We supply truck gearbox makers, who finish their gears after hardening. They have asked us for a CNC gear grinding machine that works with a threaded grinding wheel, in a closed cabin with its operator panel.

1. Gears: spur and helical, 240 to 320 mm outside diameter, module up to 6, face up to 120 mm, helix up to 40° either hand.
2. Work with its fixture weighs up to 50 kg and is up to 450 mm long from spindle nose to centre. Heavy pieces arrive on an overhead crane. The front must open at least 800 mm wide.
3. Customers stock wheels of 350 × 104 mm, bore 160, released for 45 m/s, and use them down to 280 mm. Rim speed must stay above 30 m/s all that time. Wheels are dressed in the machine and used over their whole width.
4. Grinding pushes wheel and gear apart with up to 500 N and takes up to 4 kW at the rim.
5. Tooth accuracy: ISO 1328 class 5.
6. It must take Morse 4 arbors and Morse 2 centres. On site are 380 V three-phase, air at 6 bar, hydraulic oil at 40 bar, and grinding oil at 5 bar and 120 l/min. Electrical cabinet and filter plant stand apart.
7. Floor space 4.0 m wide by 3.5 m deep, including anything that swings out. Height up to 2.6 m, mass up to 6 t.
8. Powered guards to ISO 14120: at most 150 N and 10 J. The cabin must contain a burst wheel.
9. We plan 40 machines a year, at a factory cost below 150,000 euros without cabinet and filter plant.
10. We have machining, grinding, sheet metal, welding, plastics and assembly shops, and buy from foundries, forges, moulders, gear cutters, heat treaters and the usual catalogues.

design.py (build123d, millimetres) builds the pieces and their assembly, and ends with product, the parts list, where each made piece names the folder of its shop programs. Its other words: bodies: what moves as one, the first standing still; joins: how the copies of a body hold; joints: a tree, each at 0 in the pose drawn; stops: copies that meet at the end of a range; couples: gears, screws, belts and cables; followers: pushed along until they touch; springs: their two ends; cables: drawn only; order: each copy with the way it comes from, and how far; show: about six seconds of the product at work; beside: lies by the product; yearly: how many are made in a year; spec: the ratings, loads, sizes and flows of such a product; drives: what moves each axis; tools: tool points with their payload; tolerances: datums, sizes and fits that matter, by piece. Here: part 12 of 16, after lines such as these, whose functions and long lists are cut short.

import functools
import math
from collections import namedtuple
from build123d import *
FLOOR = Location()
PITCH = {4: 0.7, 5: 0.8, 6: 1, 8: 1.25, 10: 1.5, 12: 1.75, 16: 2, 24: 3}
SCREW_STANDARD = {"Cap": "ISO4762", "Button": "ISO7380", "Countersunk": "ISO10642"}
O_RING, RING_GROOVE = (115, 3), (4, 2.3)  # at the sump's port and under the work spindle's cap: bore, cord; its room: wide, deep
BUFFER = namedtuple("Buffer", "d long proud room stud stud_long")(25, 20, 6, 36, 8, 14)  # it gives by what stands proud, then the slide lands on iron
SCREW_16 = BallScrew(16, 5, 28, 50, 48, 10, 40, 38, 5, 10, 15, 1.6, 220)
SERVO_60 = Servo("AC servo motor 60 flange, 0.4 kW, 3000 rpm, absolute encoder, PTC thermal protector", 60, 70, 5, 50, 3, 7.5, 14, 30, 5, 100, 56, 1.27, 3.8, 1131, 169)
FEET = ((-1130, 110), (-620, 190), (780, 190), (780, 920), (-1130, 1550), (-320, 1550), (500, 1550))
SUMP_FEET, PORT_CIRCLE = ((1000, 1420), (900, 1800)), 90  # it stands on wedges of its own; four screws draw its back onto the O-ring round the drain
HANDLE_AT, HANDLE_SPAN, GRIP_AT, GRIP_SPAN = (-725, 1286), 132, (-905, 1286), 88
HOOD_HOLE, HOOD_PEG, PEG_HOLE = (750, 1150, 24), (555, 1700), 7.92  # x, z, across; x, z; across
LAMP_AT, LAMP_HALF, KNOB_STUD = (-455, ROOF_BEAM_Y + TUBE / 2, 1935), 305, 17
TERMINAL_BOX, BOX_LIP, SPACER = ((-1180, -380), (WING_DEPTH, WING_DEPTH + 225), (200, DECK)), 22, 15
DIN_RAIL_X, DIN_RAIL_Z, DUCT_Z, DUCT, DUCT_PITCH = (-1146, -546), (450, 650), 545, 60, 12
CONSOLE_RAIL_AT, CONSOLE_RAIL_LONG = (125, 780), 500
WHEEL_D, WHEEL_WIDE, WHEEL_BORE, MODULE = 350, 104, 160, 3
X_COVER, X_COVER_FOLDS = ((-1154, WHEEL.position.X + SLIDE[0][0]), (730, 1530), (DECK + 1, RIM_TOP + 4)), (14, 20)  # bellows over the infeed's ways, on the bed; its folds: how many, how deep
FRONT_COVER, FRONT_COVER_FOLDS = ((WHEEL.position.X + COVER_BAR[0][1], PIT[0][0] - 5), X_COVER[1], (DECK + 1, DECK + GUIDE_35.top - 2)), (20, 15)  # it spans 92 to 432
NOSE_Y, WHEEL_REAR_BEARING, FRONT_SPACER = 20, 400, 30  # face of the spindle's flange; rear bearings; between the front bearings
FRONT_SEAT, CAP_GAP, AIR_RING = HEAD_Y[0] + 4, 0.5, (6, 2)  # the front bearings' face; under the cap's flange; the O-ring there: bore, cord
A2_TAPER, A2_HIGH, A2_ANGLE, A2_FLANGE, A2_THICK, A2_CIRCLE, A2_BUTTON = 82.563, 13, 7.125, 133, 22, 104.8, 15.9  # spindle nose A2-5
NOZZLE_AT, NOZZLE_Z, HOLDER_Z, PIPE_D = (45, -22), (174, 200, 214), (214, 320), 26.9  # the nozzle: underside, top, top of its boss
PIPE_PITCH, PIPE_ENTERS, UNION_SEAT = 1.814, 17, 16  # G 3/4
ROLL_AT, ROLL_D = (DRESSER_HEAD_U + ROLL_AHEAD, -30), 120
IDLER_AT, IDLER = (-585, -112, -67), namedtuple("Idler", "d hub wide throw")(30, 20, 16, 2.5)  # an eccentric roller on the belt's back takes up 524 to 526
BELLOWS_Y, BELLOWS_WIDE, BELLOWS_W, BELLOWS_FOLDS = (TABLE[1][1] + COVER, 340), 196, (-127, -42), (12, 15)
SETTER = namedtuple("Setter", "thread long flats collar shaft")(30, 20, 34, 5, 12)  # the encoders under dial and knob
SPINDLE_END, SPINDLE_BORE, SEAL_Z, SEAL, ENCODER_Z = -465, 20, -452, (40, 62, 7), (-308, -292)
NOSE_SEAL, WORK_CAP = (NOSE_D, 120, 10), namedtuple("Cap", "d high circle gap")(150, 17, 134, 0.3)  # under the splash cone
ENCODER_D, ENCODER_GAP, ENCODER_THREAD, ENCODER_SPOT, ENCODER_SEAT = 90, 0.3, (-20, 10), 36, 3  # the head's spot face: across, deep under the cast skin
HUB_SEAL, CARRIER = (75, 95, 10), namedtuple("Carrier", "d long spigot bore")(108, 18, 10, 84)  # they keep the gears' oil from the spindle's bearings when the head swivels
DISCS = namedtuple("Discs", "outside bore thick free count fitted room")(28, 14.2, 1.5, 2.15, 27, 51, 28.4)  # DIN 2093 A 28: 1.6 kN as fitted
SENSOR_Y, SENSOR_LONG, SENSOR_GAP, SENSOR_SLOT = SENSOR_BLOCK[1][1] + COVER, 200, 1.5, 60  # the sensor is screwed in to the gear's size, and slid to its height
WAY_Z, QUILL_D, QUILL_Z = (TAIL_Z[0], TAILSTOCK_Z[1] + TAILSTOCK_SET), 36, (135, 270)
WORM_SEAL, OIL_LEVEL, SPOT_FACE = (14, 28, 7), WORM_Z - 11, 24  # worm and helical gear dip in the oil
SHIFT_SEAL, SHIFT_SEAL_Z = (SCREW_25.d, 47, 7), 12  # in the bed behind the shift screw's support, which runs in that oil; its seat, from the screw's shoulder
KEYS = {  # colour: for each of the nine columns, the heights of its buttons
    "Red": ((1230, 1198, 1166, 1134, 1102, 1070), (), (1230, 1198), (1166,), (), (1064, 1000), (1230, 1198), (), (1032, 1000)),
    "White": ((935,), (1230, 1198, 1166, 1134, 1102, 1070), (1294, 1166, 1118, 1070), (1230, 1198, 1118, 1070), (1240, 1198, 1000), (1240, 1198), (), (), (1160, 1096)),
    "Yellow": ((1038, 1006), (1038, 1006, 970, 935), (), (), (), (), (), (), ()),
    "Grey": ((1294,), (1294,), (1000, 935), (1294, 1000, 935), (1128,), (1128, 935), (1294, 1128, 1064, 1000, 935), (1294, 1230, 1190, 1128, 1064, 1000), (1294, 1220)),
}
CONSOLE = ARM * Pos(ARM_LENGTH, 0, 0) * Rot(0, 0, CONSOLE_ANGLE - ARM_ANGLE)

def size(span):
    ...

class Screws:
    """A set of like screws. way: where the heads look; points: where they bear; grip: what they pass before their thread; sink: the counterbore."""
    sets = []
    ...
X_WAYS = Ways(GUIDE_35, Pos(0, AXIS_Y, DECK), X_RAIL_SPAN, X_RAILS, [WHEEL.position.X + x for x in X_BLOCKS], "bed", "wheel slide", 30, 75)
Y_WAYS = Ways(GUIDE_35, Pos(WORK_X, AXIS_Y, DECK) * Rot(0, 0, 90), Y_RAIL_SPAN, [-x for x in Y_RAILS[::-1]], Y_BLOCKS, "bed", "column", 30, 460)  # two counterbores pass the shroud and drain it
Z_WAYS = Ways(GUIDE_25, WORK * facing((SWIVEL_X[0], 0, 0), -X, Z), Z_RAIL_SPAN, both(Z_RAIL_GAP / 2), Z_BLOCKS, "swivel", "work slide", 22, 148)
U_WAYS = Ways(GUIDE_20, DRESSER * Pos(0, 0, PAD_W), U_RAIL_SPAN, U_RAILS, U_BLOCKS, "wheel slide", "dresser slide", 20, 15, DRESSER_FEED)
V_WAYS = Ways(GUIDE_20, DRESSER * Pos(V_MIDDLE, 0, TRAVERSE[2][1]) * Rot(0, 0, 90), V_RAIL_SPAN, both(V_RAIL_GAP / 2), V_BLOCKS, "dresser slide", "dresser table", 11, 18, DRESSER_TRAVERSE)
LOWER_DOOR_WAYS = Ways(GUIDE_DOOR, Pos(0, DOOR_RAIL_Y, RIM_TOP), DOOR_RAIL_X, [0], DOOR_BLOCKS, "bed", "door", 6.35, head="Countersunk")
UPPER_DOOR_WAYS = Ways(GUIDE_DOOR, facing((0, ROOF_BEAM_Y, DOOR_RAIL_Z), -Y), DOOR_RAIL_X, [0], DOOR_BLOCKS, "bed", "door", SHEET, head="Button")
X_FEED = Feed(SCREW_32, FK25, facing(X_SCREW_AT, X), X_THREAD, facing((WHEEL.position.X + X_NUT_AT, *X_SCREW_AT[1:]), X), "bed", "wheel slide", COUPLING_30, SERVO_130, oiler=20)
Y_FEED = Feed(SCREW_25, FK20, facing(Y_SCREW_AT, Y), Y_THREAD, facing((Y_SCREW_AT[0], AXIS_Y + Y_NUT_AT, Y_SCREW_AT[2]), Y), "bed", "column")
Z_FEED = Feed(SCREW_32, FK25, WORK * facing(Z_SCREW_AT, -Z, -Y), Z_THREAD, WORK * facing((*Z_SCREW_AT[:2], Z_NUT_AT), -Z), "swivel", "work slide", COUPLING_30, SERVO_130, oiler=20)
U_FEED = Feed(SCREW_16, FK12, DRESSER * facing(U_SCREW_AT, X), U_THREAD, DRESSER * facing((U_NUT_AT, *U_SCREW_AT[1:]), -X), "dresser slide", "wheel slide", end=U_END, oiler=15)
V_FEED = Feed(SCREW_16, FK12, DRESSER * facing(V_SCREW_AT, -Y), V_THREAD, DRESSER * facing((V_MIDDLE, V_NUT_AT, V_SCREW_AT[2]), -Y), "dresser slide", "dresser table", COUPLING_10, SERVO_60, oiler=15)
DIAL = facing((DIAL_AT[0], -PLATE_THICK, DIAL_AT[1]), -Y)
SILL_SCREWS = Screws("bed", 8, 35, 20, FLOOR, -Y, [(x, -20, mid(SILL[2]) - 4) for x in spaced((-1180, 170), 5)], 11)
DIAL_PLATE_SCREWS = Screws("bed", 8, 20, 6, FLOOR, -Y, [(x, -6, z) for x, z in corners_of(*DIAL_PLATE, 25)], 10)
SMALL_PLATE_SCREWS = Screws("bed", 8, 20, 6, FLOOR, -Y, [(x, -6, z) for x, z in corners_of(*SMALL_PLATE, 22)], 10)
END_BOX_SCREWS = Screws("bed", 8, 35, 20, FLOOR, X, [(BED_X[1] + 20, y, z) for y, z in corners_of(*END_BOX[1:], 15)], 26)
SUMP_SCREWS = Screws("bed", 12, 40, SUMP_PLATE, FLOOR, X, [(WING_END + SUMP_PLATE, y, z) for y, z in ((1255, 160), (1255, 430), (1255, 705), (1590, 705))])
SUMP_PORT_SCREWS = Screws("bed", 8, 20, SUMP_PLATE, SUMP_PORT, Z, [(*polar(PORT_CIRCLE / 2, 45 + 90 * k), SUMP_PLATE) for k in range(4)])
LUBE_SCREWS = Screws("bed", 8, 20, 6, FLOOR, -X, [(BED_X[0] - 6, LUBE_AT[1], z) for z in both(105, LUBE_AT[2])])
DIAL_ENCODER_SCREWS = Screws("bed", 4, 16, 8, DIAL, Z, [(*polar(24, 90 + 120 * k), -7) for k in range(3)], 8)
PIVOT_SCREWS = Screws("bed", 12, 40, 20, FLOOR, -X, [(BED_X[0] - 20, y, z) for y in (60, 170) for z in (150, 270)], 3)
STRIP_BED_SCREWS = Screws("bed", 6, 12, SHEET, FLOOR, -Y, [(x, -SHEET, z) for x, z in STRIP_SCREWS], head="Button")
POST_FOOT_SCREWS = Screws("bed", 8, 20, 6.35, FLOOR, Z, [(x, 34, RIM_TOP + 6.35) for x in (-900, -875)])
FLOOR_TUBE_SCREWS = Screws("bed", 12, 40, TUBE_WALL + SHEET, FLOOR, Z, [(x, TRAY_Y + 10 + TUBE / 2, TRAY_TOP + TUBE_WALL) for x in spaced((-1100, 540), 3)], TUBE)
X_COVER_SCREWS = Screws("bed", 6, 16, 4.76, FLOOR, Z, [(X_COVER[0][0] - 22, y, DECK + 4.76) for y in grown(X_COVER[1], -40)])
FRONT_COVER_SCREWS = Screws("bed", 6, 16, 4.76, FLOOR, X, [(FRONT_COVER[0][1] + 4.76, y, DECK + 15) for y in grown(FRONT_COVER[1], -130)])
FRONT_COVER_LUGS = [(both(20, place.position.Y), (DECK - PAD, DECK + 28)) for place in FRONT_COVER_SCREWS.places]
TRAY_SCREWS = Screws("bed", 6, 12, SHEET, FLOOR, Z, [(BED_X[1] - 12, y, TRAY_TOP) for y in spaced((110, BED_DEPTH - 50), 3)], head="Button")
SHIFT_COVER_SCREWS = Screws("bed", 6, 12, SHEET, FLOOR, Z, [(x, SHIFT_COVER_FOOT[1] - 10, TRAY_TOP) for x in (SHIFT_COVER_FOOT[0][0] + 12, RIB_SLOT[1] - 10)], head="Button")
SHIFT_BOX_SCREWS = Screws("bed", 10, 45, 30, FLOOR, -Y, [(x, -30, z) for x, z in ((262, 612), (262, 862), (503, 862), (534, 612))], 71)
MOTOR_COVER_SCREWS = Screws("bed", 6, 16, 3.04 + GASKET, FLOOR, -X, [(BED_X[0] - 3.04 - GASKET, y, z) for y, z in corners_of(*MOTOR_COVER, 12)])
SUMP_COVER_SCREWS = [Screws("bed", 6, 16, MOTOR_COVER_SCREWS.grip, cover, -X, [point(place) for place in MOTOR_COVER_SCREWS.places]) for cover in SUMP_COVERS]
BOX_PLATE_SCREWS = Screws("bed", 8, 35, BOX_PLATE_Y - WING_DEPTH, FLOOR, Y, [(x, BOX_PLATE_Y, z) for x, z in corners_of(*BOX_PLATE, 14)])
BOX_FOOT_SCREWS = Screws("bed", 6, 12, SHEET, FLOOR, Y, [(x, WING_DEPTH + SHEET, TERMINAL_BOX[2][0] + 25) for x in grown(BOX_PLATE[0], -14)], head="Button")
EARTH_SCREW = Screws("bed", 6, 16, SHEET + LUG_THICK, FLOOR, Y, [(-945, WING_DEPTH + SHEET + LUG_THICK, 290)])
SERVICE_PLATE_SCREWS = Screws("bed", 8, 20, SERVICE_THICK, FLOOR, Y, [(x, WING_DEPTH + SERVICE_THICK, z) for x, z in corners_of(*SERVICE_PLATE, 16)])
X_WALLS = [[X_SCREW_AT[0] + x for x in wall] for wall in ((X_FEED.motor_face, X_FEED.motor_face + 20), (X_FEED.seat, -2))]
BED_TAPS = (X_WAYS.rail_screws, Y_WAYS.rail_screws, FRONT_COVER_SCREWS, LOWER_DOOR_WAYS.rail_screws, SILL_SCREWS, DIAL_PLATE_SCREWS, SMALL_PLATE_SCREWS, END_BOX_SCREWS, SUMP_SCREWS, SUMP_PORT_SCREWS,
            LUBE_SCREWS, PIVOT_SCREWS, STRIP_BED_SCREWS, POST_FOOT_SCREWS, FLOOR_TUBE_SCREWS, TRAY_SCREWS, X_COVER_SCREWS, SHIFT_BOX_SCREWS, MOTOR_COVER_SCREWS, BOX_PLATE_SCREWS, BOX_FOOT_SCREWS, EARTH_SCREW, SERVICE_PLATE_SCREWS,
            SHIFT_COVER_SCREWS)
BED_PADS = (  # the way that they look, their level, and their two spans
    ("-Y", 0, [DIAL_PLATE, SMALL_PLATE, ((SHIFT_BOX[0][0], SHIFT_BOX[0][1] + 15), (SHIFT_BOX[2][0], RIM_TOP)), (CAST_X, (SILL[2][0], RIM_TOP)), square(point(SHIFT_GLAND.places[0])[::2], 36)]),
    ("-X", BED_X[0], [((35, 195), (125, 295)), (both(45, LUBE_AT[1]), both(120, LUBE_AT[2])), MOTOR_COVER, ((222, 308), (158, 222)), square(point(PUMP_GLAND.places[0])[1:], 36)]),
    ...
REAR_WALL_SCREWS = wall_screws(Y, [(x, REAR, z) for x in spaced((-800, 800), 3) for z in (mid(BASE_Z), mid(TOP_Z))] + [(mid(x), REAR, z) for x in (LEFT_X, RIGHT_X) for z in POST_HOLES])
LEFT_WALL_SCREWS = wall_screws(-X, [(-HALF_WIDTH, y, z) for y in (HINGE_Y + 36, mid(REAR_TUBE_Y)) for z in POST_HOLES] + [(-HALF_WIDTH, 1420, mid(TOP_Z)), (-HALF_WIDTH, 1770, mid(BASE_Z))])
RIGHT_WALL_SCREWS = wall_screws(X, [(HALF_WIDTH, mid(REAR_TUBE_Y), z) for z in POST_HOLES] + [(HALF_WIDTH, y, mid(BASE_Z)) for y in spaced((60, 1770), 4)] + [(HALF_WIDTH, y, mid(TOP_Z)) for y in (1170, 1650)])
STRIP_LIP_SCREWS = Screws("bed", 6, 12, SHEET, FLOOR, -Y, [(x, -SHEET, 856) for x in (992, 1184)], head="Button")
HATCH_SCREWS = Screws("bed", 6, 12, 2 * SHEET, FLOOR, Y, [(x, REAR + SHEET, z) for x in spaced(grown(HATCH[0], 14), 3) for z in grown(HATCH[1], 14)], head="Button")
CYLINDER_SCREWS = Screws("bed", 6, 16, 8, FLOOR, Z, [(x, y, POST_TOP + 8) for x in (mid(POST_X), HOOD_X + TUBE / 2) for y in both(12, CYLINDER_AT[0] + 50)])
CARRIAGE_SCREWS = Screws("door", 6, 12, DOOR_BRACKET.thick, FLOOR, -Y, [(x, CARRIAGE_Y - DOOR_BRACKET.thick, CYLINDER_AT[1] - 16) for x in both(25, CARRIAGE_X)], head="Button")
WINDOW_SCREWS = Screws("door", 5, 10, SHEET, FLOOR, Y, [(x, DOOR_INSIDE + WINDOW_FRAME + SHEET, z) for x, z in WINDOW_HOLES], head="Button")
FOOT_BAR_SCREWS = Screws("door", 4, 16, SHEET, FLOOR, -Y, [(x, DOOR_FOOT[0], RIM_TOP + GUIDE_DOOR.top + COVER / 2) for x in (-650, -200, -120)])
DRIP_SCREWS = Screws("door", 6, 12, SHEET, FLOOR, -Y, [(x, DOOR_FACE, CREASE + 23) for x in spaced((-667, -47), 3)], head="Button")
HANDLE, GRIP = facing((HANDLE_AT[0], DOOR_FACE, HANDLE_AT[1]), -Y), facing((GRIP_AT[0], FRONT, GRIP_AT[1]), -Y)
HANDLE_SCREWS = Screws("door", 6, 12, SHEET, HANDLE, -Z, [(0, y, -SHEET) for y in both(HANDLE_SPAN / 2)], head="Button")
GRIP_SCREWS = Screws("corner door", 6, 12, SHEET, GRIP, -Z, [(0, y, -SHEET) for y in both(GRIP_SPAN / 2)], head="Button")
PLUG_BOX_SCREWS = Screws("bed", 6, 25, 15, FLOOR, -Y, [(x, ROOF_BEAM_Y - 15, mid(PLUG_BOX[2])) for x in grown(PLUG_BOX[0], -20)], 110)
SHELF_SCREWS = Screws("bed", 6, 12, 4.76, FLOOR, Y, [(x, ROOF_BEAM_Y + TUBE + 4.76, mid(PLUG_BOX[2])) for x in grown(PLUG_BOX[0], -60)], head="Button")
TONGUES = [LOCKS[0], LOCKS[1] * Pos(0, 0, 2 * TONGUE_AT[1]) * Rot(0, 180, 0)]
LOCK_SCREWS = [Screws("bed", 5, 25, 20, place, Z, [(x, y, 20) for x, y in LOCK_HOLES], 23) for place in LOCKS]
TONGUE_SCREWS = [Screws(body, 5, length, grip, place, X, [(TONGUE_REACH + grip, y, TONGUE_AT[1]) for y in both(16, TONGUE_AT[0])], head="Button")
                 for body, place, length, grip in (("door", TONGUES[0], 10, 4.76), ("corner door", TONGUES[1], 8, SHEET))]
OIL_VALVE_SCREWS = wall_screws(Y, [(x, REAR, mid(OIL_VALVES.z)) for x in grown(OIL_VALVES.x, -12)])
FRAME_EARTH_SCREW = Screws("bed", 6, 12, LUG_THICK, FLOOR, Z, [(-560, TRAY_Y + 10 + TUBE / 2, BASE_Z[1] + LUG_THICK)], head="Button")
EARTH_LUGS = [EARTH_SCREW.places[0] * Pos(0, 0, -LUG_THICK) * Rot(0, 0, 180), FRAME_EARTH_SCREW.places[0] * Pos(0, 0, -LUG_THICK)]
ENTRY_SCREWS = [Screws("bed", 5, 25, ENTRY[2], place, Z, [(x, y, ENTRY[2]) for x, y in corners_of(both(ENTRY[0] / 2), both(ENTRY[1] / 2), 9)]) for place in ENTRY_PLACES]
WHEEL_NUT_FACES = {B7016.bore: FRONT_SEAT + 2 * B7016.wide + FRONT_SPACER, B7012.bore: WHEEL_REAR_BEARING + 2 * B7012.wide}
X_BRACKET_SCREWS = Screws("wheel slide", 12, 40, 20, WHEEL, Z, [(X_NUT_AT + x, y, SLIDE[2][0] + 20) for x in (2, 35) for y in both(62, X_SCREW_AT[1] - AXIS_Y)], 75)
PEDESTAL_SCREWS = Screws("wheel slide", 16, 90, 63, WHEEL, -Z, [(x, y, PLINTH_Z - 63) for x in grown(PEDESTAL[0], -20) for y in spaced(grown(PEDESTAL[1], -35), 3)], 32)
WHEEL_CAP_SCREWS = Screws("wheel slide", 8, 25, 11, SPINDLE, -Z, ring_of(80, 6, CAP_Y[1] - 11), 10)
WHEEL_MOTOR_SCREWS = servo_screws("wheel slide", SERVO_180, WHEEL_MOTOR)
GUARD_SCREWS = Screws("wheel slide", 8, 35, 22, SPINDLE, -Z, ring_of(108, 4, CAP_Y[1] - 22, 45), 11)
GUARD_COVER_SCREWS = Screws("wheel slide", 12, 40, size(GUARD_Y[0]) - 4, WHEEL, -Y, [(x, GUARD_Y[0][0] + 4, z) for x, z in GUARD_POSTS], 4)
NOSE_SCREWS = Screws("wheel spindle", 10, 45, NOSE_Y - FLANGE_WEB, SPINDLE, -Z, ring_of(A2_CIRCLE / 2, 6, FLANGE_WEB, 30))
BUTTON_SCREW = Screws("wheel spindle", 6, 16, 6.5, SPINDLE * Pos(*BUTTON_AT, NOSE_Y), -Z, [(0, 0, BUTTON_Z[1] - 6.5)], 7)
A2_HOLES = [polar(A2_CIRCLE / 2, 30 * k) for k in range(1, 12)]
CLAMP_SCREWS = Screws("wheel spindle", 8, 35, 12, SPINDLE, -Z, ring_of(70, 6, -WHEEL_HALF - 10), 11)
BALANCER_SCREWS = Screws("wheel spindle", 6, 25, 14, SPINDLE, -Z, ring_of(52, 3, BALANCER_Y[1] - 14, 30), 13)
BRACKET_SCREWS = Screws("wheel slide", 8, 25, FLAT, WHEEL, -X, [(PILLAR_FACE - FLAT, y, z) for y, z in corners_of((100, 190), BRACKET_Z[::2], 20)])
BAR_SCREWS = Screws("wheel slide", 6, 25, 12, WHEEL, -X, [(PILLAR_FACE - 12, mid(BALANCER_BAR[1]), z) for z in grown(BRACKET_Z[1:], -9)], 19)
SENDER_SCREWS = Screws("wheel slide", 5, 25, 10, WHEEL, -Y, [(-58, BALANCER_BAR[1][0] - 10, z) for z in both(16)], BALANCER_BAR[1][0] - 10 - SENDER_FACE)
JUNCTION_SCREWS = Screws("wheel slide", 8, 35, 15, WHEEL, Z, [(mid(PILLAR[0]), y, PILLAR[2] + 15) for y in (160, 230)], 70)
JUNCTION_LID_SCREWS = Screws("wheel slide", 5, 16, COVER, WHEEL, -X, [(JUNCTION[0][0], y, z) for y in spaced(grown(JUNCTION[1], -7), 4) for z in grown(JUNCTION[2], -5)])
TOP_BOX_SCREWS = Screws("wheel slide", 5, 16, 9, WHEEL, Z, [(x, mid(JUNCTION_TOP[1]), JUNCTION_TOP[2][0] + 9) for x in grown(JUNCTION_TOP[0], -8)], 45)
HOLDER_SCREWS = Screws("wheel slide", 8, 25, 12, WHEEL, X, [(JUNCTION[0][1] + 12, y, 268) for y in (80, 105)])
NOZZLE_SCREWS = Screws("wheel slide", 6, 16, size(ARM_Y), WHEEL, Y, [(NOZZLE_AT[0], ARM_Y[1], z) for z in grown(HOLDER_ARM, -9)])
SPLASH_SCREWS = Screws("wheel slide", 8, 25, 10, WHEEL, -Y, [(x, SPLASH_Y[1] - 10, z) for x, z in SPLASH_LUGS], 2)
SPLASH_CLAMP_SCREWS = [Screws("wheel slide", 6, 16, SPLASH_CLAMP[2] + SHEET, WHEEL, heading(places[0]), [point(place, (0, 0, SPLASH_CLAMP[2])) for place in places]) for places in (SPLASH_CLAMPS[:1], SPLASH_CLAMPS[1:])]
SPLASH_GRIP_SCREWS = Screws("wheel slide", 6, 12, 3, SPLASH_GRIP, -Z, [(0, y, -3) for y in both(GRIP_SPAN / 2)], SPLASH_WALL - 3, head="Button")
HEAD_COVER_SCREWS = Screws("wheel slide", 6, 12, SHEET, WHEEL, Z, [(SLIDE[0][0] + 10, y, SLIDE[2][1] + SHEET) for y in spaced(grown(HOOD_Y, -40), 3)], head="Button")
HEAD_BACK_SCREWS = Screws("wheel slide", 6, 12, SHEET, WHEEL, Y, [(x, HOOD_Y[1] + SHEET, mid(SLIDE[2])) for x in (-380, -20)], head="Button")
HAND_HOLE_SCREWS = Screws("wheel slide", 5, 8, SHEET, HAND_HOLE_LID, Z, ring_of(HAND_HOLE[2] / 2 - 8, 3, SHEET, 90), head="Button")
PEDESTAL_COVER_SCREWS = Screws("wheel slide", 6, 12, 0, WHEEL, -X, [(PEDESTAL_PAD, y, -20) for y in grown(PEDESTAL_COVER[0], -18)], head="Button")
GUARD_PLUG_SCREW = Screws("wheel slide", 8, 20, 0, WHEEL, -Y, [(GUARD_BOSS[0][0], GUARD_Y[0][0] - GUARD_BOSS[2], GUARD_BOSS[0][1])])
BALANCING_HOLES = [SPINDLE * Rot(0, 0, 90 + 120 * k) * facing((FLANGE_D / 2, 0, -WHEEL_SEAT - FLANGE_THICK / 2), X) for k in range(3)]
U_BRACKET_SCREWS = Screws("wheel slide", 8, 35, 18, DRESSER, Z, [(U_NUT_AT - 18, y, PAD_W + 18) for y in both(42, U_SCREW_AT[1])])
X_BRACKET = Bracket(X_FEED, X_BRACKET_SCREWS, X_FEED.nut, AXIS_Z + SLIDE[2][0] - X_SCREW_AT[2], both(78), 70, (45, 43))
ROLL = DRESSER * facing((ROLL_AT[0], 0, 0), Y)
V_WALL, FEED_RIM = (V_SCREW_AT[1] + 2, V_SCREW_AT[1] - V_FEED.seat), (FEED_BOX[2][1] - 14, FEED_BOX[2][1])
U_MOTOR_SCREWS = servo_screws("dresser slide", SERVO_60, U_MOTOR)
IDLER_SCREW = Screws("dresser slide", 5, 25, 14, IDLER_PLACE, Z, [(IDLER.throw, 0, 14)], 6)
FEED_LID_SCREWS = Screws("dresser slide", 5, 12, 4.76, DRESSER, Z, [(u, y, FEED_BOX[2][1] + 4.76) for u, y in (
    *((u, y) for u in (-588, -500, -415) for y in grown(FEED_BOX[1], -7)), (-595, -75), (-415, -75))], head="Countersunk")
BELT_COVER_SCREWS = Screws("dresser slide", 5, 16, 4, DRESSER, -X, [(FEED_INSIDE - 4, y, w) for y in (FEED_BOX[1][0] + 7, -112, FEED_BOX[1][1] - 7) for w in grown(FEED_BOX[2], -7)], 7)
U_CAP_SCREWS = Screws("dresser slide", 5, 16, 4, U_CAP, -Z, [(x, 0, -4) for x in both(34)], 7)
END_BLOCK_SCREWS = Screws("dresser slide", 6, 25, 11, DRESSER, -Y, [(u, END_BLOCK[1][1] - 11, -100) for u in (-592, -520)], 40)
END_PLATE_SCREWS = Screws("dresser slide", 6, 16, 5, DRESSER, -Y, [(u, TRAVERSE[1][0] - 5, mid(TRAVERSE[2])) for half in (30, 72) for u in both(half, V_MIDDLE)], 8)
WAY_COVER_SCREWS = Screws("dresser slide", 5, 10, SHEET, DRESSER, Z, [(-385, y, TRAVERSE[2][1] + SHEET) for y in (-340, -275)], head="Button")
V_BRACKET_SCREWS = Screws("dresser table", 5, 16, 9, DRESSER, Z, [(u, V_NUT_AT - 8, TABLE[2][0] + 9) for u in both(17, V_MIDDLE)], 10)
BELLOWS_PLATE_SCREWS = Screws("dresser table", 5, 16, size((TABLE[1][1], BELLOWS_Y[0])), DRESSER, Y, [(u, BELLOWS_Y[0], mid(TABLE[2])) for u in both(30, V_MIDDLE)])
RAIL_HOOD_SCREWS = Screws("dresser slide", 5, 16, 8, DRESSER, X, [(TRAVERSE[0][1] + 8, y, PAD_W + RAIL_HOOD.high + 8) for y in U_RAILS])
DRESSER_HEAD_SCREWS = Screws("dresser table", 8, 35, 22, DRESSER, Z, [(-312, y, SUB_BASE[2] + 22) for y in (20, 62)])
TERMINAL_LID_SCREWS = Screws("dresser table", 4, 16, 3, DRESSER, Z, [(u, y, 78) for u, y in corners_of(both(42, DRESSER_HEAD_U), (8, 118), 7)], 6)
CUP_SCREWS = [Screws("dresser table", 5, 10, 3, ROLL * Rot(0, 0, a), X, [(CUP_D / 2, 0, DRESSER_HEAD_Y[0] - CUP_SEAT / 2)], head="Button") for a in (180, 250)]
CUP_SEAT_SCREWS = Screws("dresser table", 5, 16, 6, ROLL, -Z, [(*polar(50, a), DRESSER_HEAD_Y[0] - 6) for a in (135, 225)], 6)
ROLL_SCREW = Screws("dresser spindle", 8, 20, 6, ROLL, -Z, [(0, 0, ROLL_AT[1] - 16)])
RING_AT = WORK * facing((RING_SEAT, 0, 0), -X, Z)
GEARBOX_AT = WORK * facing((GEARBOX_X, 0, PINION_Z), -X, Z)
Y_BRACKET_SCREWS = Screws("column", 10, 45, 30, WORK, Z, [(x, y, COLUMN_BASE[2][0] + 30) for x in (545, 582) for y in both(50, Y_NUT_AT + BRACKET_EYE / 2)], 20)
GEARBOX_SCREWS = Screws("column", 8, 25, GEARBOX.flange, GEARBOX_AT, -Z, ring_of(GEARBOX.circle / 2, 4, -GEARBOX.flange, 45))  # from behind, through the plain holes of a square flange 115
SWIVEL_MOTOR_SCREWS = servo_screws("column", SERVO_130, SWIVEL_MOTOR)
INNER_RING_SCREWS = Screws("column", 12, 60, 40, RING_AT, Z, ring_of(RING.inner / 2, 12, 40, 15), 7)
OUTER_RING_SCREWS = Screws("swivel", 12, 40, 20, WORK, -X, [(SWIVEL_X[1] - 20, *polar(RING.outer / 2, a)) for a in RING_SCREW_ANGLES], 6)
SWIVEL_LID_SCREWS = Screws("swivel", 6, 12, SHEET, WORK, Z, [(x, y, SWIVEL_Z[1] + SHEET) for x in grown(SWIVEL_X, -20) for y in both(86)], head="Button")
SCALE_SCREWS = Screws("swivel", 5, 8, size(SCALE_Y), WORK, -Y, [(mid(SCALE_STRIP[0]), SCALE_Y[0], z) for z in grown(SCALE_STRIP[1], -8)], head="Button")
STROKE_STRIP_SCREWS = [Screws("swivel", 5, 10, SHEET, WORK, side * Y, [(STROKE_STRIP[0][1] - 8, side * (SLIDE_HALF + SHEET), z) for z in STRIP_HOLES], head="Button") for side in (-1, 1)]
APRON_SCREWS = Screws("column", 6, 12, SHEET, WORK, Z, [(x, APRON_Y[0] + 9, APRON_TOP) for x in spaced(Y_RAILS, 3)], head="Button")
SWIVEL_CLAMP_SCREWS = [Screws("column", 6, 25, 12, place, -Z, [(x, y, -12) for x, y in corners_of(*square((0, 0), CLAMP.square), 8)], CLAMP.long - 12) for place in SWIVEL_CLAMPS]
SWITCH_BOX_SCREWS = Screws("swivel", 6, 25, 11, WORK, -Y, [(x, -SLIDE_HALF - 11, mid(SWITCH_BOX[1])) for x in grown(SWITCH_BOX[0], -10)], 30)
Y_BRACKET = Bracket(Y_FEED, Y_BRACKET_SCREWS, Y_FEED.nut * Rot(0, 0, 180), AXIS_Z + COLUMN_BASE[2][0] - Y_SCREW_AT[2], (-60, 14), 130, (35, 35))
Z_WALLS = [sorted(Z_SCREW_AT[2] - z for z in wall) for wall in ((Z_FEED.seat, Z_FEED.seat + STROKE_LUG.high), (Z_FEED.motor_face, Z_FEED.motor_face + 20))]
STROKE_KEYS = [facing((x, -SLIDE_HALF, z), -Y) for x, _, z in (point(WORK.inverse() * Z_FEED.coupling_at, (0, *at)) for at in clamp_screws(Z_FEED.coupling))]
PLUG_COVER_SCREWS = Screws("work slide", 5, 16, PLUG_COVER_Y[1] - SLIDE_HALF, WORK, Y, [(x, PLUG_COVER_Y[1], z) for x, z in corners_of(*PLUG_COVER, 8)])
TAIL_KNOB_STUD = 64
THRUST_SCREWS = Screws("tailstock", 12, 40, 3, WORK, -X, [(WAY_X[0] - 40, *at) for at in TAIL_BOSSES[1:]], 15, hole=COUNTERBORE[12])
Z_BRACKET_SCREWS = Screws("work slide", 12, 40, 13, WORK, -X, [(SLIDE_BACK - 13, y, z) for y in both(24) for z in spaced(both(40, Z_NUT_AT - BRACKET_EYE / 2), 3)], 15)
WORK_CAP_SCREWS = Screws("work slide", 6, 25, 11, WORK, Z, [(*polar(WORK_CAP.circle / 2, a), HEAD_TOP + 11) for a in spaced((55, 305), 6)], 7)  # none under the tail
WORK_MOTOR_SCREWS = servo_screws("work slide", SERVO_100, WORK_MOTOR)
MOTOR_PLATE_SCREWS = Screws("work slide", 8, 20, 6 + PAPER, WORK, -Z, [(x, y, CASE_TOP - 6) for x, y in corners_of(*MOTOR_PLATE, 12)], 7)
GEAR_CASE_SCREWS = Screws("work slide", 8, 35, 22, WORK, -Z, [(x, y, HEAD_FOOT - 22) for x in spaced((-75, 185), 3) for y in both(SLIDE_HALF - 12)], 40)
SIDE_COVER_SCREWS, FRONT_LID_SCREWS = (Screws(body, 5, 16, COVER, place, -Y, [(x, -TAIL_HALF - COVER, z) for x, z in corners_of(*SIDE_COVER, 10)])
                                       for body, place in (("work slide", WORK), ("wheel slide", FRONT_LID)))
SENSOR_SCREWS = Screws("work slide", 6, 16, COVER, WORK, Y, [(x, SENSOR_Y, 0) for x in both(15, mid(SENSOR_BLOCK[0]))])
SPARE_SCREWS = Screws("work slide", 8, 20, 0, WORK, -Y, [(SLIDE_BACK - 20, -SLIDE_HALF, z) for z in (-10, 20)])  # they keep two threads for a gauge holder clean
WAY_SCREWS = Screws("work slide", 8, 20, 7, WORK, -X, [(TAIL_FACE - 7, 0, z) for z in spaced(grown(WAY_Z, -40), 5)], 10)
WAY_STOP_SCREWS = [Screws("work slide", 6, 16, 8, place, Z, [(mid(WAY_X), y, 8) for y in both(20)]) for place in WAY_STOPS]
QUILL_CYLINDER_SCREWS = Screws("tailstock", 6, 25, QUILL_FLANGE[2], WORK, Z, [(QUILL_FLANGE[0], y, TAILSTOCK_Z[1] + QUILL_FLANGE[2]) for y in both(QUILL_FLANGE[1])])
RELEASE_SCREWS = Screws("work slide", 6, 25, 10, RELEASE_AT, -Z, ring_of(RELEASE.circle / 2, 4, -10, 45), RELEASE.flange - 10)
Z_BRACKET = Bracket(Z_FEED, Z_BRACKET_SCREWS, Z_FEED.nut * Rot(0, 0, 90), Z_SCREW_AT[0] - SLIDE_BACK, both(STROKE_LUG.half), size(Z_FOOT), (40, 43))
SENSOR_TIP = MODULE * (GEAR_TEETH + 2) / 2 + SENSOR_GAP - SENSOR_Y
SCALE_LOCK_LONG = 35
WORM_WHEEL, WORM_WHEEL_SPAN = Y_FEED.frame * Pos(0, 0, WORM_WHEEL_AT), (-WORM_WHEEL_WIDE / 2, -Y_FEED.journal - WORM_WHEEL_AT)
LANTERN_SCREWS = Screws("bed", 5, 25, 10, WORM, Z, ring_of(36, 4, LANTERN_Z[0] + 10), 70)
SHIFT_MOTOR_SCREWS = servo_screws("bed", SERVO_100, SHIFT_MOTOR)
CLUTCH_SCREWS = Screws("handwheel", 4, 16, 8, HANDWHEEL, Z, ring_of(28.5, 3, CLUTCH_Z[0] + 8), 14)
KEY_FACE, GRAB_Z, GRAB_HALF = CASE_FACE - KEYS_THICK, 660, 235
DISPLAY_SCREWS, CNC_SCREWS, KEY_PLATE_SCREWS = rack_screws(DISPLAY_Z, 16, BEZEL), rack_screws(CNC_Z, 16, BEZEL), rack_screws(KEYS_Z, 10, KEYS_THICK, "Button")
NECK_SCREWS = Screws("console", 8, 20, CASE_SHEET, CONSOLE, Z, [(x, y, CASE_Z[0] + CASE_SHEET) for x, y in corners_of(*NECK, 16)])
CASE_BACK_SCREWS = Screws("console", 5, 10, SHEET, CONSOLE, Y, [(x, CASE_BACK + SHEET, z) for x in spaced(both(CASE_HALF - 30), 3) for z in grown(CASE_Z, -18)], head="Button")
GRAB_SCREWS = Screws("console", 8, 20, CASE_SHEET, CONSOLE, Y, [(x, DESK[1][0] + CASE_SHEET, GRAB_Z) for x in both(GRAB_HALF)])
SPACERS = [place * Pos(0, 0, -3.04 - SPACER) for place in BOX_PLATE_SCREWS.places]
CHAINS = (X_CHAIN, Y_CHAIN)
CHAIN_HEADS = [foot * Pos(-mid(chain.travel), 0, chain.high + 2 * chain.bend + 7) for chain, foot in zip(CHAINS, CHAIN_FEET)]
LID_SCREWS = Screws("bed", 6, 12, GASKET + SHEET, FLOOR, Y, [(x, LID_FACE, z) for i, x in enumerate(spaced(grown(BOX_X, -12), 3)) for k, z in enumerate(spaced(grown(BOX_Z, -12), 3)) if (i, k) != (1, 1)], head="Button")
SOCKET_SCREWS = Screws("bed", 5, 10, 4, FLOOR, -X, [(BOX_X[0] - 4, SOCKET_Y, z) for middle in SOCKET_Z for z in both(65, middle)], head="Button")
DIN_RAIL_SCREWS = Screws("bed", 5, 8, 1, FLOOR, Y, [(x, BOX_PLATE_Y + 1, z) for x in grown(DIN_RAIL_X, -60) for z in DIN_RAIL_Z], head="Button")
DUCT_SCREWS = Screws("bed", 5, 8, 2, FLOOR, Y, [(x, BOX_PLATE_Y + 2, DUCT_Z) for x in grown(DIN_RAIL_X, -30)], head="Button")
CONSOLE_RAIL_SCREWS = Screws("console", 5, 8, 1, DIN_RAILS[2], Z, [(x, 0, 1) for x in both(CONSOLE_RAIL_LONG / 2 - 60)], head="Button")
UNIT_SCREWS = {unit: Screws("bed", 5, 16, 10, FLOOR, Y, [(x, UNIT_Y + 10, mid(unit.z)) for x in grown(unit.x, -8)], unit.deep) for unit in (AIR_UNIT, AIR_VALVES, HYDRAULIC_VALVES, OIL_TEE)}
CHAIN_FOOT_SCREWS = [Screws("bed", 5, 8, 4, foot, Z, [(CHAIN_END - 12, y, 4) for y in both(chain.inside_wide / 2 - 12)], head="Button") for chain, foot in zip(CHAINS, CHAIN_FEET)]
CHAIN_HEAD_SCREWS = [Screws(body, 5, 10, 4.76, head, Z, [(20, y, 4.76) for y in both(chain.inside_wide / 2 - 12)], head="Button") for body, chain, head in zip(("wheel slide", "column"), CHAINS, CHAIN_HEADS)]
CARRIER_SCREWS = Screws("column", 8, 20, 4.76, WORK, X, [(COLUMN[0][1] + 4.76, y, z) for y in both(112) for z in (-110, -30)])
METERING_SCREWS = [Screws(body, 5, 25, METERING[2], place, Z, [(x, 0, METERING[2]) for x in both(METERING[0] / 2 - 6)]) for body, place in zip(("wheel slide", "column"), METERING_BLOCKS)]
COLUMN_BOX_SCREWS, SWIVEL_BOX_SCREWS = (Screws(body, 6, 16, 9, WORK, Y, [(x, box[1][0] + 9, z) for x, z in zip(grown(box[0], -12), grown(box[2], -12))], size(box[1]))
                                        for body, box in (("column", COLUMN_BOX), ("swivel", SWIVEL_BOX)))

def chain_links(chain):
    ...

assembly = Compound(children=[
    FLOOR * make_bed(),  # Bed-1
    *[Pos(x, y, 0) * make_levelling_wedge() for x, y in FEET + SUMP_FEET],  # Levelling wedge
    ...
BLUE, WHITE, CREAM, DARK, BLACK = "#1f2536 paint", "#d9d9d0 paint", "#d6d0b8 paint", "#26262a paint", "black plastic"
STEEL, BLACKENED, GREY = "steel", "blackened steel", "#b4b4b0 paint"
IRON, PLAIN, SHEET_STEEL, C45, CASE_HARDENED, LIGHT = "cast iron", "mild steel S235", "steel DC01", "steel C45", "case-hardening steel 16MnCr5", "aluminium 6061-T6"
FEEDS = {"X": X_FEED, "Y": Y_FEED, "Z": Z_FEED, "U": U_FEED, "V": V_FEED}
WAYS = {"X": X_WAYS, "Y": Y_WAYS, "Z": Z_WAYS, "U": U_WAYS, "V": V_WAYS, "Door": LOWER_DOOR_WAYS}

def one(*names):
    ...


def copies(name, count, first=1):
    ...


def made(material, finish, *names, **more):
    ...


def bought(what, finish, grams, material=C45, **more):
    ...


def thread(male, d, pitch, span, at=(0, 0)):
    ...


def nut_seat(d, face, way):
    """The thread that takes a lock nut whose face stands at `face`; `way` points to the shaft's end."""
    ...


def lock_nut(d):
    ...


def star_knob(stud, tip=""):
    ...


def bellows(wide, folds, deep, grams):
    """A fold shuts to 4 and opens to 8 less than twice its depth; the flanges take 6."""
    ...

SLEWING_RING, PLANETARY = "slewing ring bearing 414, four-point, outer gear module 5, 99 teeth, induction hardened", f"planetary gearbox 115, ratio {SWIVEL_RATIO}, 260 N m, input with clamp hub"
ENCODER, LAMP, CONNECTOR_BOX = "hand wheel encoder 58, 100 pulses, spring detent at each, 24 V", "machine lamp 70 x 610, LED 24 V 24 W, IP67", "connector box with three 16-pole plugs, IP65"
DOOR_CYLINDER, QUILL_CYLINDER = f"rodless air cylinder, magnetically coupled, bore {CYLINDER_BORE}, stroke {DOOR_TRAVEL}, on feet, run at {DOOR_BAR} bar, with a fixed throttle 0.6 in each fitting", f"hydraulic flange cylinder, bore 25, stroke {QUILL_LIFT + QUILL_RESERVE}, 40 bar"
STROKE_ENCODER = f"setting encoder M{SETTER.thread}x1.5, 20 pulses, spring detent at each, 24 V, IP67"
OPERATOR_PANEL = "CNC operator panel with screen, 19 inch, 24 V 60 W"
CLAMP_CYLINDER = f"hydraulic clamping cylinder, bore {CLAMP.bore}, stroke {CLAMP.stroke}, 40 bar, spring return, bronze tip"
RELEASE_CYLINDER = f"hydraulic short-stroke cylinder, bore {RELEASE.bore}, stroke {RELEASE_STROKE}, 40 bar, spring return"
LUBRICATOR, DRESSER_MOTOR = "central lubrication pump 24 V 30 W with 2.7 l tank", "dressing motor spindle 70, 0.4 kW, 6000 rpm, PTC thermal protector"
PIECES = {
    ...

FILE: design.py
    **{s.kind: {"bought": f"{SCREW_STANDARD[s.head]} M{s.d}x{s.length}", "finish": "zinc steel" if s.head == "Button" else BLACKENED} for s in Screws.sets},
    **{f"Lock nut M{d}": lock_nut(d) for d in (50, 60, 70, 80)},
    **{f"{colour} button": bought("lit push button 16 mm, square, 24 V", f"{colour.lower()} plastic", 12, "PC", threads=[thread(True, 16, 1, (0, -14))]) for colour in KEYS},
    **{f"Ring nut M{d}": bought(f"ring nut M{d}x1", BLACK, 2, "PA6", threads=[thread(False, d, 1, (0, 5))]) for d in (16, 22)},
    **{f"U {name} pulley": bought(f"timing pulley T5, 24 teeth, with clamp bush {bore}", "aluminium", 45, LIGHT) for name, bore in (("screw", SCREW_16.end), ("motor", SERVO_60.shaft))},
    **made(CASE_HARDENED, STEEL, "Wheel spindle", threads=[thread(False, 10, PITCH[10], (NOSE_Y, NOSE_Y + A2_THICK), at) for at in A2_HOLES] + [nut_seat(d, face, 1) for d, face in WHEEL_NUT_FACES.items()]),
    "Set screw M6x10": {"bought": "ISO4026 M6x10"},
    "Dowel 10x30": {"bought": "ISO2338 10x30"}, "Dowel 6x20": {"bought": "ISO2338 6x20"}, "Collet pin": {"bought": "ISO2338 6x35"},
    "Circlip 12": bought("circlip DIN 471 12 x 1", BLACKENED, 0.5, "spring steel", flexible=True),
    "Disc springs": bought(f"pack of {DISCS.count} disc springs DIN 2093 A {DISCS.outside} in series, free length {DISCS.count * DISCS.free:.0f}, fitted {DISCS.fitted}", BLACKENED, 145, "spring steel"),
    "Release cylinder": bought(RELEASE_CYLINDER, BLACKENED, 900), "Release piston": bought(RELEASE_CYLINDER, STEEL, 165),
    "Clamp cylinder": bought(CLAMP_CYLINDER, BLACKENED, 1000), "Clamp piston": bought(CLAMP_CYLINDER, STEEL, 420),
    "Earth lug": bought("ring cable lug DIN 46234 M6, 10 mm2, with serrated lock washer", "zinc steel", 6, "copper"),
    "Hood plug": bought(f"blanking plug {HOOD_HOLE[2]}", "black rubber", 5, "rubber NBR"),
    "Hood peg": bought("self-clinching pin 8 x 18", WHITE, 6, PLAIN),
    **{name: bought("rotary shaft seal {} x {} x {}, type A, NBR".format(*sizes), "black rubber", grams, "rubber NBR")
       for name, sizes, grams in (("Shaft seal", SEAL, 17), ("Hub seal", HUB_SEAL, 38), ("Worm seal", WORM_SEAL, 5), ("Y screw seal", SHIFT_SEAL, 13), ("Nose seal", NOSE_SEAL, 50))},
    "Breather": bought("breather plug M10x1 with check valve and sealing ring", "brass", 20, "brass C360", threads=[thread(True, 10, 1, (0, -8))]),
    "Screw plug": bought("screw plug DIN 908 M16x1.5 with sealing ring", "zinc steel", 24, threads=[thread(True, 16, 1.5, (0, -12))]),
    "Sight glass": bought("oil sight glass M16x1.5 with sealing ring", "brass", 22, "brass C360", threads=[thread(True, 16, 1.5, (0, -9))]),
    "Encoder ring": bought("toothed measuring ring 90, bore 66, 256 teeth", STEEL, 360),
    "Encoder head": bought("scanning head for a measuring ring, M16x1.5, 5 V, sine and cosine", "stainless steel", 150, "stainless steel 304", threads=[thread(True, 16, 1.5, ENCODER_THREAD[::-1])]),
    "Encoder nut": {"bought": "ISO4035 M16x1.5"},
    "Tooth sensor": bought(f"inductive tooth sensor M12x1, {SENSOR_LONG} long, with lock nut, 24 V", "stainless steel", 115, "stainless steel 304", threads=[thread(True, 12, 1, (0, SENSOR_TIP + 5))]),
    "Star knob": star_knob(KNOB_STUD), "Tailstock knob": star_knob(TAIL_KNOB_STUD, " with brass tip"),
    "Key 5x5x18": bought("parallel key DIN 6885 B 5x5x18", STEEL, 4), "Drive gear key": bought("parallel key DIN 6885 B 14x9x20", STEEL, 20),
    "Levelling wedge": bought("levelling wedge 200 x 120, 40 kN", DARK, 7656, IRON),
    "Buffer": bought(f"polyurethane stop buffer {BUFFER.d} x {BUFFER.long}, steel stud M{BUFFER.stud}", "#c9a23a plastic", 20, "TPU",
                     threads=[thread(True, BUFFER.stud, PITCH[BUFFER.stud], (-BUFFER.long, -BUFFER.long - BUFFER.stud_long))]),
    "Dial encoder case": bought(ENCODER, "aluminium", 260, LIGHT, threads=DIAL_ENCODER_SCREWS.threads(DIAL, 10)), "Dial encoder shaft": bought(ENCODER, STEEL, 45),
    "Dial grip": bought("fixed handle 45, stud M8", BLACK, 25, "bakelite", threads=[thread(True, 8, PITCH[8], (0, -12))]),
    "Handwheel grip": bought("fixed handle 70, stud M8", BLACK, 45, "bakelite", threads=[thread(True, 8, PITCH[8], (0, -12))]),
    "Knurled screw": bought(f"knurled thumb screw DIN 464 M8x{SCALE_LOCK_LONG}", "zinc steel", 65, threads=[thread(True, 8, PITCH[8], (0, -SCALE_LOCK_LONG))]),
    "Lubrication pump": bought(LUBRICATOR, "#6a4630 paint", 3200, LIGHT), "Lubrication tank": bought(LUBRICATOR, "#b9b4a4 plastic", 450, "PA6"),
    "Lamp tube": bought(LAMP, "white plastic", 900, "PC"), "Lamp end": bought(LAMP, DARK, 250, LIGHT, threads=[thread(False, 12, PITCH[12], (0, KNOB_STUD - 2))]),
    "Plug box": bought(CONNECTOR_BOX, WHITE, 2200, LIGHT), "Plug hood": bought(CONNECTOR_BOX, "grey paint", 260, LIGHT),
    "Window pane": bought("safety pane, polycarbonate 9.5, hard coated", "clear", 6200, "PC"),
    "Door handle": bought(f"bow handle {HANDLE_SPAN}, tapped M6", BLACK, 90, "PA6-GF30", threads=HANDLE_SCREWS.threads(HANDLE, 12)),
    "Corner door grip": bought(f"ledge grip {GRIP_SPAN}, tapped M6", BLACK, 40, "PA6-GF30", threads=GRIP_SCREWS.threads(GRIP, 12)),
    "Door cylinder": bought(DOOR_CYLINDER, "stainless steel", 1600, "stainless steel 304"), "Door cylinder carriage": bought(DOOR_CYLINDER, "aluminium", 380, LIGHT, threads=CARRIAGE_SCREWS.threads(FLOOR, 9)),
    "Hinge pin half": bought("weld-on hinge 20 x 120, half with pin", WHITE, 190, PLAIN), "Hinge socket half": bought("weld-on hinge 20 x 120, half with socket", WHITE, 130, PLAIN),
    "Grinding wheel": bought(f"threaded grinding wheel {WHEEL_D} x {WHEEL_WIDE} x {WHEEL_BORE}, vitrified corundum, module {MODULE}, 45 m/s, with blotters", "#3f5f96 paint", 16500, "ceramic Al2O3"),
    "Air ring": bought("O-ring {} x {}, NBR".format(*AIR_RING), "black rubber", 0.1, "rubber NBR"),
    "O-ring": bought("O-ring {} x {}, NBR".format(*O_RING), "black rubber", 3, "rubber NBR"),
    "Balancer": bought("wheel balancing head 150, 24 V", "stainless steel", 3600), "Balancer sender": bought("contactless sender for the balancing head, 24 V", "aluminium", 1700, LIGHT),
    "U belt": bought("timing belt T5 x 10, 525 long", "black rubber", 12, "TPU"),
    **{f"Idler {part}": bought(f"eccentric belt tensioning roller {IDLER.d} with sealed ball bearing", STEEL, 38) for part in ("hub", "roller")},
    "Bellows": bellows(BELLOWS_WIDE, *BELLOWS_FOLDS, 260),
    "Infeed bellows": bellows(size(X_COVER[1]), *X_COVER_FOLDS, 1300),
    "Front bellows": bellows(size(FRONT_COVER[1]), *FRONT_COVER_FOLDS, 1200),
    "Hose coupling": bought("quick coupling for hose 10, M12x1.5", "brass", 40, "brass C360", threads=[thread(True, 12, 1.5, (0, -5))]),
    "Hose union": bought("swaged hose end with elbow and union nut, 3/4 inch", "zinc steel", 720, threads=[thread(False, PIPE_D, PIPE_PITCH, (0, UNION_SEAT))]),
    "Dresser motor case": bought(DRESSER_MOTOR, STEEL, 2300), "Dresser motor shaft": bought(DRESSER_MOTOR, STEEL, 750, threads=ROLL_SCREW.threads(ROLL, 17)),
    "Dressing roll": bought(f"diamond dressing disc {ROLL_D}, bore 22, 20 degrees", STEEL, 1100),
    "Slewing inner ring": bought(SLEWING_RING, STEEL, 15274, "alloy steel 42CrMo4"), "Slewing outer ring": bought(SLEWING_RING, STEEL, 20383, "alloy steel 42CrMo4", threads=OUTER_RING_SCREWS.threads(RING_AT, 22)),
    "Gearbox housing": bought(PLANETARY, DARK, 7605, threads=SWIVEL_MOTOR_SCREWS.threads(GEARBOX_AT, 15)),
    "Gearbox output": bought(PLANETARY, STEEL, 810), "Gearbox input": bought(PLANETARY, STEEL, 550),
    **{f"Live centre {part}": bought("revolving centre Morse 2, 60 degrees, bearings for 4 kN of thrust and 7000 rpm", STEEL, grams, "tool steel O1") for part, grams in (("body", 340), ("point", 70))},
    "Stroke encoder case": bought(STROKE_ENCODER, "stainless steel", 95, "stainless steel 304", threads=[thread(True, SETTER.thread, 1.5, (0, -SETTER.long))]),
    "Stroke encoder shaft": bought(STROKE_ENCODER, STEEL, 35),
    "Quill cylinder": bought(QUILL_CYLINDER, "#2f4030 paint", 1100), "Quill piston": bought(QUILL_CYLINDER, STEEL, 110, threads=[thread(True, 12, PITCH[12], (QUILL_Z[1], QUILL_Z[1] - 16))]),
    "Position display": bought("position display, 6 axes, 19 inch, 24 V 15 W", "#4b4b50 paint", 2400, LIGHT),
    "Control panel": bought(OPERATOR_PANEL, "#232329 paint", 6500, LIGHT), "Panel keys": bought(OPERATOR_PANEL, "white plastic", 50, "PC"),
    "Selector": bought("selector switch 22 mm, 24 V", BLACK, 40, "PA6", threads=[thread(True, 22, 1, (0, -18))]),
    "Emergency stop": bought("emergency stop button 22 mm, head 40, 2 NC, 24 V", "red plastic", 60, "PA6", threads=[thread(True, 22, 1, (0, -18))]),
    "Stop label": bought("self-adhesive yellow backing plate for an emergency stop", "#e8b018 plastic", 8, "PVC"),
    "Grab bar": bought(f"tubular handle {2 * GRAB_HALF}, tapped M8", BLACK, 650, LIGHT, threads=GRAB_SCREWS.threads(CONSOLE, 20)),
    "Pendant": bought("hand-held pendant with hand wheel, 24 V", "#8c2226 plastic", 900, "ABS"),
    **{f"Gland M{d}": bought(f"cable gland M{d}x1.5 with strain relief, IP68", BLACK, d * d / 30, "PA6", threads=[thread(True, d, 1.5, (0, -9))]) for d in (16, 20)},
    "Gland nut M20": bought("gland nut M20x1.5", BLACK, 3, "PA6", threads=[thread(False, 20, 1.5, (0, 5))]),
    **{f"{axis} drag chain": bought(f"drag chain {chain.inside_high} x {chain.inside_wide}, radius {chain.bend}, {chain_links(chain)} links", BLACK, chain.grams, "PA6-GF30") for axis, chain in zip("XY", CHAINS)},
    **{f"{axis} chain end": bought(f"end bracket for a drag chain {chain.inside_wide} wide", BLACK, chain.wide, "PA6-GF30", threads=held.threads(head, 6))
       for axis, chain, head, held in zip("XY", CHAINS, CHAIN_HEADS, CHAIN_HEAD_SCREWS)},
    "Door interlock": bought("safety interlock switch with guard locking, 24 V 8 W, 2 NC, 1300 N", "red plastic", 450, "PA6-GF30"),
    "Door seal": bought("pressure-sensitive safety edge 46 x 25 to ISO 13856-2, NBR, mitred to length, 8.2 kOhm, 24 V", "black rubber", 1300, "rubber NBR"),
    "Interlock tongue": bought("actuator for a safety interlock switch", "stainless steel", 40, "stainless steel 304", threads=TONGUE_SCREWS[0].threads(TONGUES[0], 5)),
    "Spacer": bought(f"spacer sleeve 18 x 8.4 x {SPACER}", "zinc steel", 23, PLAIN),
    "Mains socket": bought("panel inlet socket for the supply plug, size 24 B, 3 poles and earth, 380 V 16 A", "grey paint", 380, LIGHT),
    "Motor socket": bought("panel inlet socket for the motors' plug, size 24 B, 46 poles and earth, 380 V 16 A", "grey paint", 420, LIGHT),
    "Signal socket": bought("panel socket for encoders, bus and stop circuit, size 24 B, 108 poles, 24 V", "grey paint", 400, LIGHT),
    "DIN rail": bought(f"top-hat rail TH 35 x 7.5, {size(DIN_RAIL_X)} long", "zinc steel", 200, PLAIN), "Console DIN rail": bought(f"top-hat rail TH 35 x 7.5, {CONSOLE_RAIL_LONG} long", "zinc steel", 170, PLAIN),
    "Wiring duct": bought(f"slotted wiring duct {DUCT} x {DUCT}, {size(DIN_RAIL_X)} long", "grey plastic", 260, "PVC"),
    "Bed terminals": bought("26 terminal blocks 4 mm2, 800 V 32 A, finger-safe", "grey plastic", 260, "PA6"),
    "Enclosure terminals": bought("50 terminal blocks 4 mm2, 800 V 32 A, finger-safe", "grey plastic", 500, "PA6"),
    "Console terminals": bought("5 terminal blocks 2.5 mm2, three-level, 24 V", "grey plastic", 80, "PA6"),
    "Earth terminals": bought("6 earth terminal blocks 10 mm2", "#6fa030 plastic", 180, "PA6"),
    "Circuit breaker": bought("circuit breaker, 3 poles, C 6 A, 400 V", "white plastic", 350, "PA6"),
    "Power supply": bought("power supply, 3 x 380 V in, 24 V 20 A 480 W out", "aluminium", 1100, LIGHT),
    "Fuse module": bought("electronic fuse, 4 channels of 6 A, 24 V", "grey plastic", 200, "PA6"),
    "Safety relay": bought("modular safety relay for stop button, two door interlocks and a safety edge, with speed and standstill monitor, PL e, 24 V 11 W", "yellow plastic", 900, "PA6"),
    "Bus coupler": bought("fieldbus coupler, 16 inputs and 16 outputs, 24 V 6 W", "grey plastic", 450, "PC"),
    "Console station": bought("fieldbus station, 96 inputs and 72 lamp outputs, 24 V 30 W", "grey plastic", 1300, "PC"),
    "Cable entry": bought("cable entry plate for 14 lines, with strain relief, IP66", "grey plastic", 190, "PA6"),
    "Air unit": bought("air service unit G1/4, 6 bar: lockable shut-off valve, filter, regulator, gauge", "aluminium", 900, LIGHT),
    "Air valves": bought("valve terminal G1/8, 24 V 4 W: 5/3 valve for the door, both outlets under pressure in its middle position, two 3/2 valves for sealing air", "aluminium", 750, LIGHT),
    "Hydraulic valves": bought("manifold with three solenoid valves NG6, 24 V 3 x 30 W, reducing valve 40 bar and pressure switches", BLACKENED, 11500),
    "Lubrication tee": bought("tee block for lubrication tube 6", "aluminium", 120, LIGHT),
    "Oil valves": bought("two solenoid valves for grinding oil on a manifold G1 1/4, 24 V 2 x 12 W, 10 bar", "brass", 3800, "brass CW617N", threads=OIL_VALVE_SCREWS.threads(FLOOR, 12)),
    "Metering block": bought("piston distributor for lubricating oil, 5 outlets of 0.06 cm3", "aluminium", 160, LIGHT),
    "Column box": bought("junction box 220 x 160 x 90 with terminals and glands, IP66", "grey paint", 2600, LIGHT),
    "Swivel box": bought("junction box 150 x 120 x 60 with terminals and glands, IP66", "grey paint", 1100, LIGHT),
    "Conduit elbow": bought("conduit elbow M32x1.5, IP68", BLACK, 60, "PA6", threads=[thread(True, 32, 1.5, (0, -12))]),
    "Contact sensor": bought("acoustic emission sensor with conduit fitting, 24 V, stud M8", "stainless steel", 180, "stainless steel 304", threads=[thread(True, 8, PITCH[8], (0, -10))]),
}


def rings(name, ring, count=2):
    return copies(f"{name} bearing {ring}", count)


def end_stops(axis):
    return copies(f"{axis} end stop", 2) if WAYS[axis].travel else []


def screw_body(axis, *more):
    return one(f"{axis} screw", f"{axis} support bearing", f"{axis} lock nut", *more)


def feed_frame(axis, *more):
    return one(f"{axis} support", f"{axis} motor case", *more) + copies(f"{axis} rail", 2) + end_stops(axis)


def rider(axis):
    return one(f"{axis} nut", f"{axis} nut bracket") + copies(f"{axis} block", 4)


SUMP_WEDGES = copies("Levelling wedge", len(SUMP_FEET), len(FEET) + 1)
BALANCING_SCREWS = copies("Set screw M6x10", 2 * len(BALANCING_HOLES), 12)
BODIES = {
    "bed": ["Bed-1"],
    "door": one("Door", "Door stile", "Door stile slant", "Louvre baffle", "Door foot bar", "Door bracket", "Drip bar", "Window frame", "Window pane",
                "Window retainer", "Door handle", "Door cylinder carriage", "Tongue lug", "Interlock tongue-1") + copies("Door block", 4) + copies("Window gasket", 2),
    "corner door": one("Corner door front", "Corner door side", "Corner door lining", "Corner door grip", "Interlock tongue-2") + copies("Hinge socket half", 2),
    "door bolt": one("Corner door bolt", "Dial grip-2"),
    "dial": one("Dial encoder shaft", "Dial ring", "Dial wheel", "Dial grip", "Set screw M6x10-1"),
    "x screw": screw_body("X", "X coupling", "X motor shaft"),
    "wheel slide": one("Wheel slide", "Wheel head", "Wheel bearing cap", "Wheel motor case", "Balancer sender", "Balancer bracket", "Balancer link", "Balancer bar", "Balancer knob", "Dowel 6x20-4", "Dowel 6x20-5",
                       "Wheel guard", "Guard cover", "Splash plate", "Junction box", "Junction lid", "Cable hood", "Nozzle holder", "Nozzle pipe", "Nozzle", "Set screw M6x10-3",
                       "Head cover", "Head cover front", "Head cover back", "U nut", "U nut bracket", "Hose union", "Hose coupling-4", "X chain carrier", "X chain end", "Metering block-1", "Contact sensor",
                       "Outer spacer", "Set screw M6x10-6", "Nozzle lip", "Hand hole lid", "Side cover-2", "Gutter", "Nozzle arm", "Air ring",
                       "Knurled screw-2", "Corner door grip-2", *copies("Hood plug", 2, 2), *copies("Splash shutter", 2))
    + copies("Pedestal dowel", 2) + copies("Splash clamp", 3) + rings("Wheel front", "outer") + rings("Wheel rear", "outer") + rider("X") + copies("U rail", 2) + end_stops("U"),
    "wheel spindle": one("Wheel spindle", "Drive button", "Lock nut M80", "Lock nut M60-1", "Wheel coupling", "Wheel motor shaft", "Wheel flange", "Grinding wheel", "Wheel clamp ring", "Balancer", "Inner spacer")
    + rings("Wheel front", "inner") + rings("Wheel rear", "inner") + BALANCING_SCREWS,
    "dresser slide": copies("Rail hood", 2) + feed_frame("V", "Dresser slide", "U support", "U motor case", "U belt", "Feed box plug", "Feed box lid", "Belt cover", "Feed box cap", "Feed box end", "Bellows",
                                "Way cover", "Traverse end plate", "Sealed bearing outer-1", "Idler hub") + copies("U block", 4),
    "u screw": screw_body("U", "U screw pulley", "Dresser scale ring", "Dresser handwheel", "Set screw M6x10-2"),
    "u motor": one("U motor shaft", "U motor pulley"),
    "u idler": one("Idler roller"),
    "v screw": screw_body("V", "V coupling", "V motor shaft", "Sealed bearing inner-1", "Traverse knob", "Set screw M6x10-18"),
    "dresser table": one("Dresser table", "Bellows plate", "Dresser head", "Terminal lid", "Dresser motor case", "Roll cup", "Hose coupling-5", "Cup seat", "Oil pipe", "Set screw M6x10-7")
    + rider("V") + copies("Set screw M6x10", 2, 4),
    "dresser spindle": one("Dresser motor shaft", "Dressing roll", "Roll washer"),
    "y screw": screw_body("Y", "Worm wheel", "Key 5x5x18-1", "Set screw M6x10-11"),
    "worm": one("Worm shaft", "Helical gear-1", "Sealed bearing inner-4", "Worm right bearing inner", "Y coupling", "Y motor shaft"),
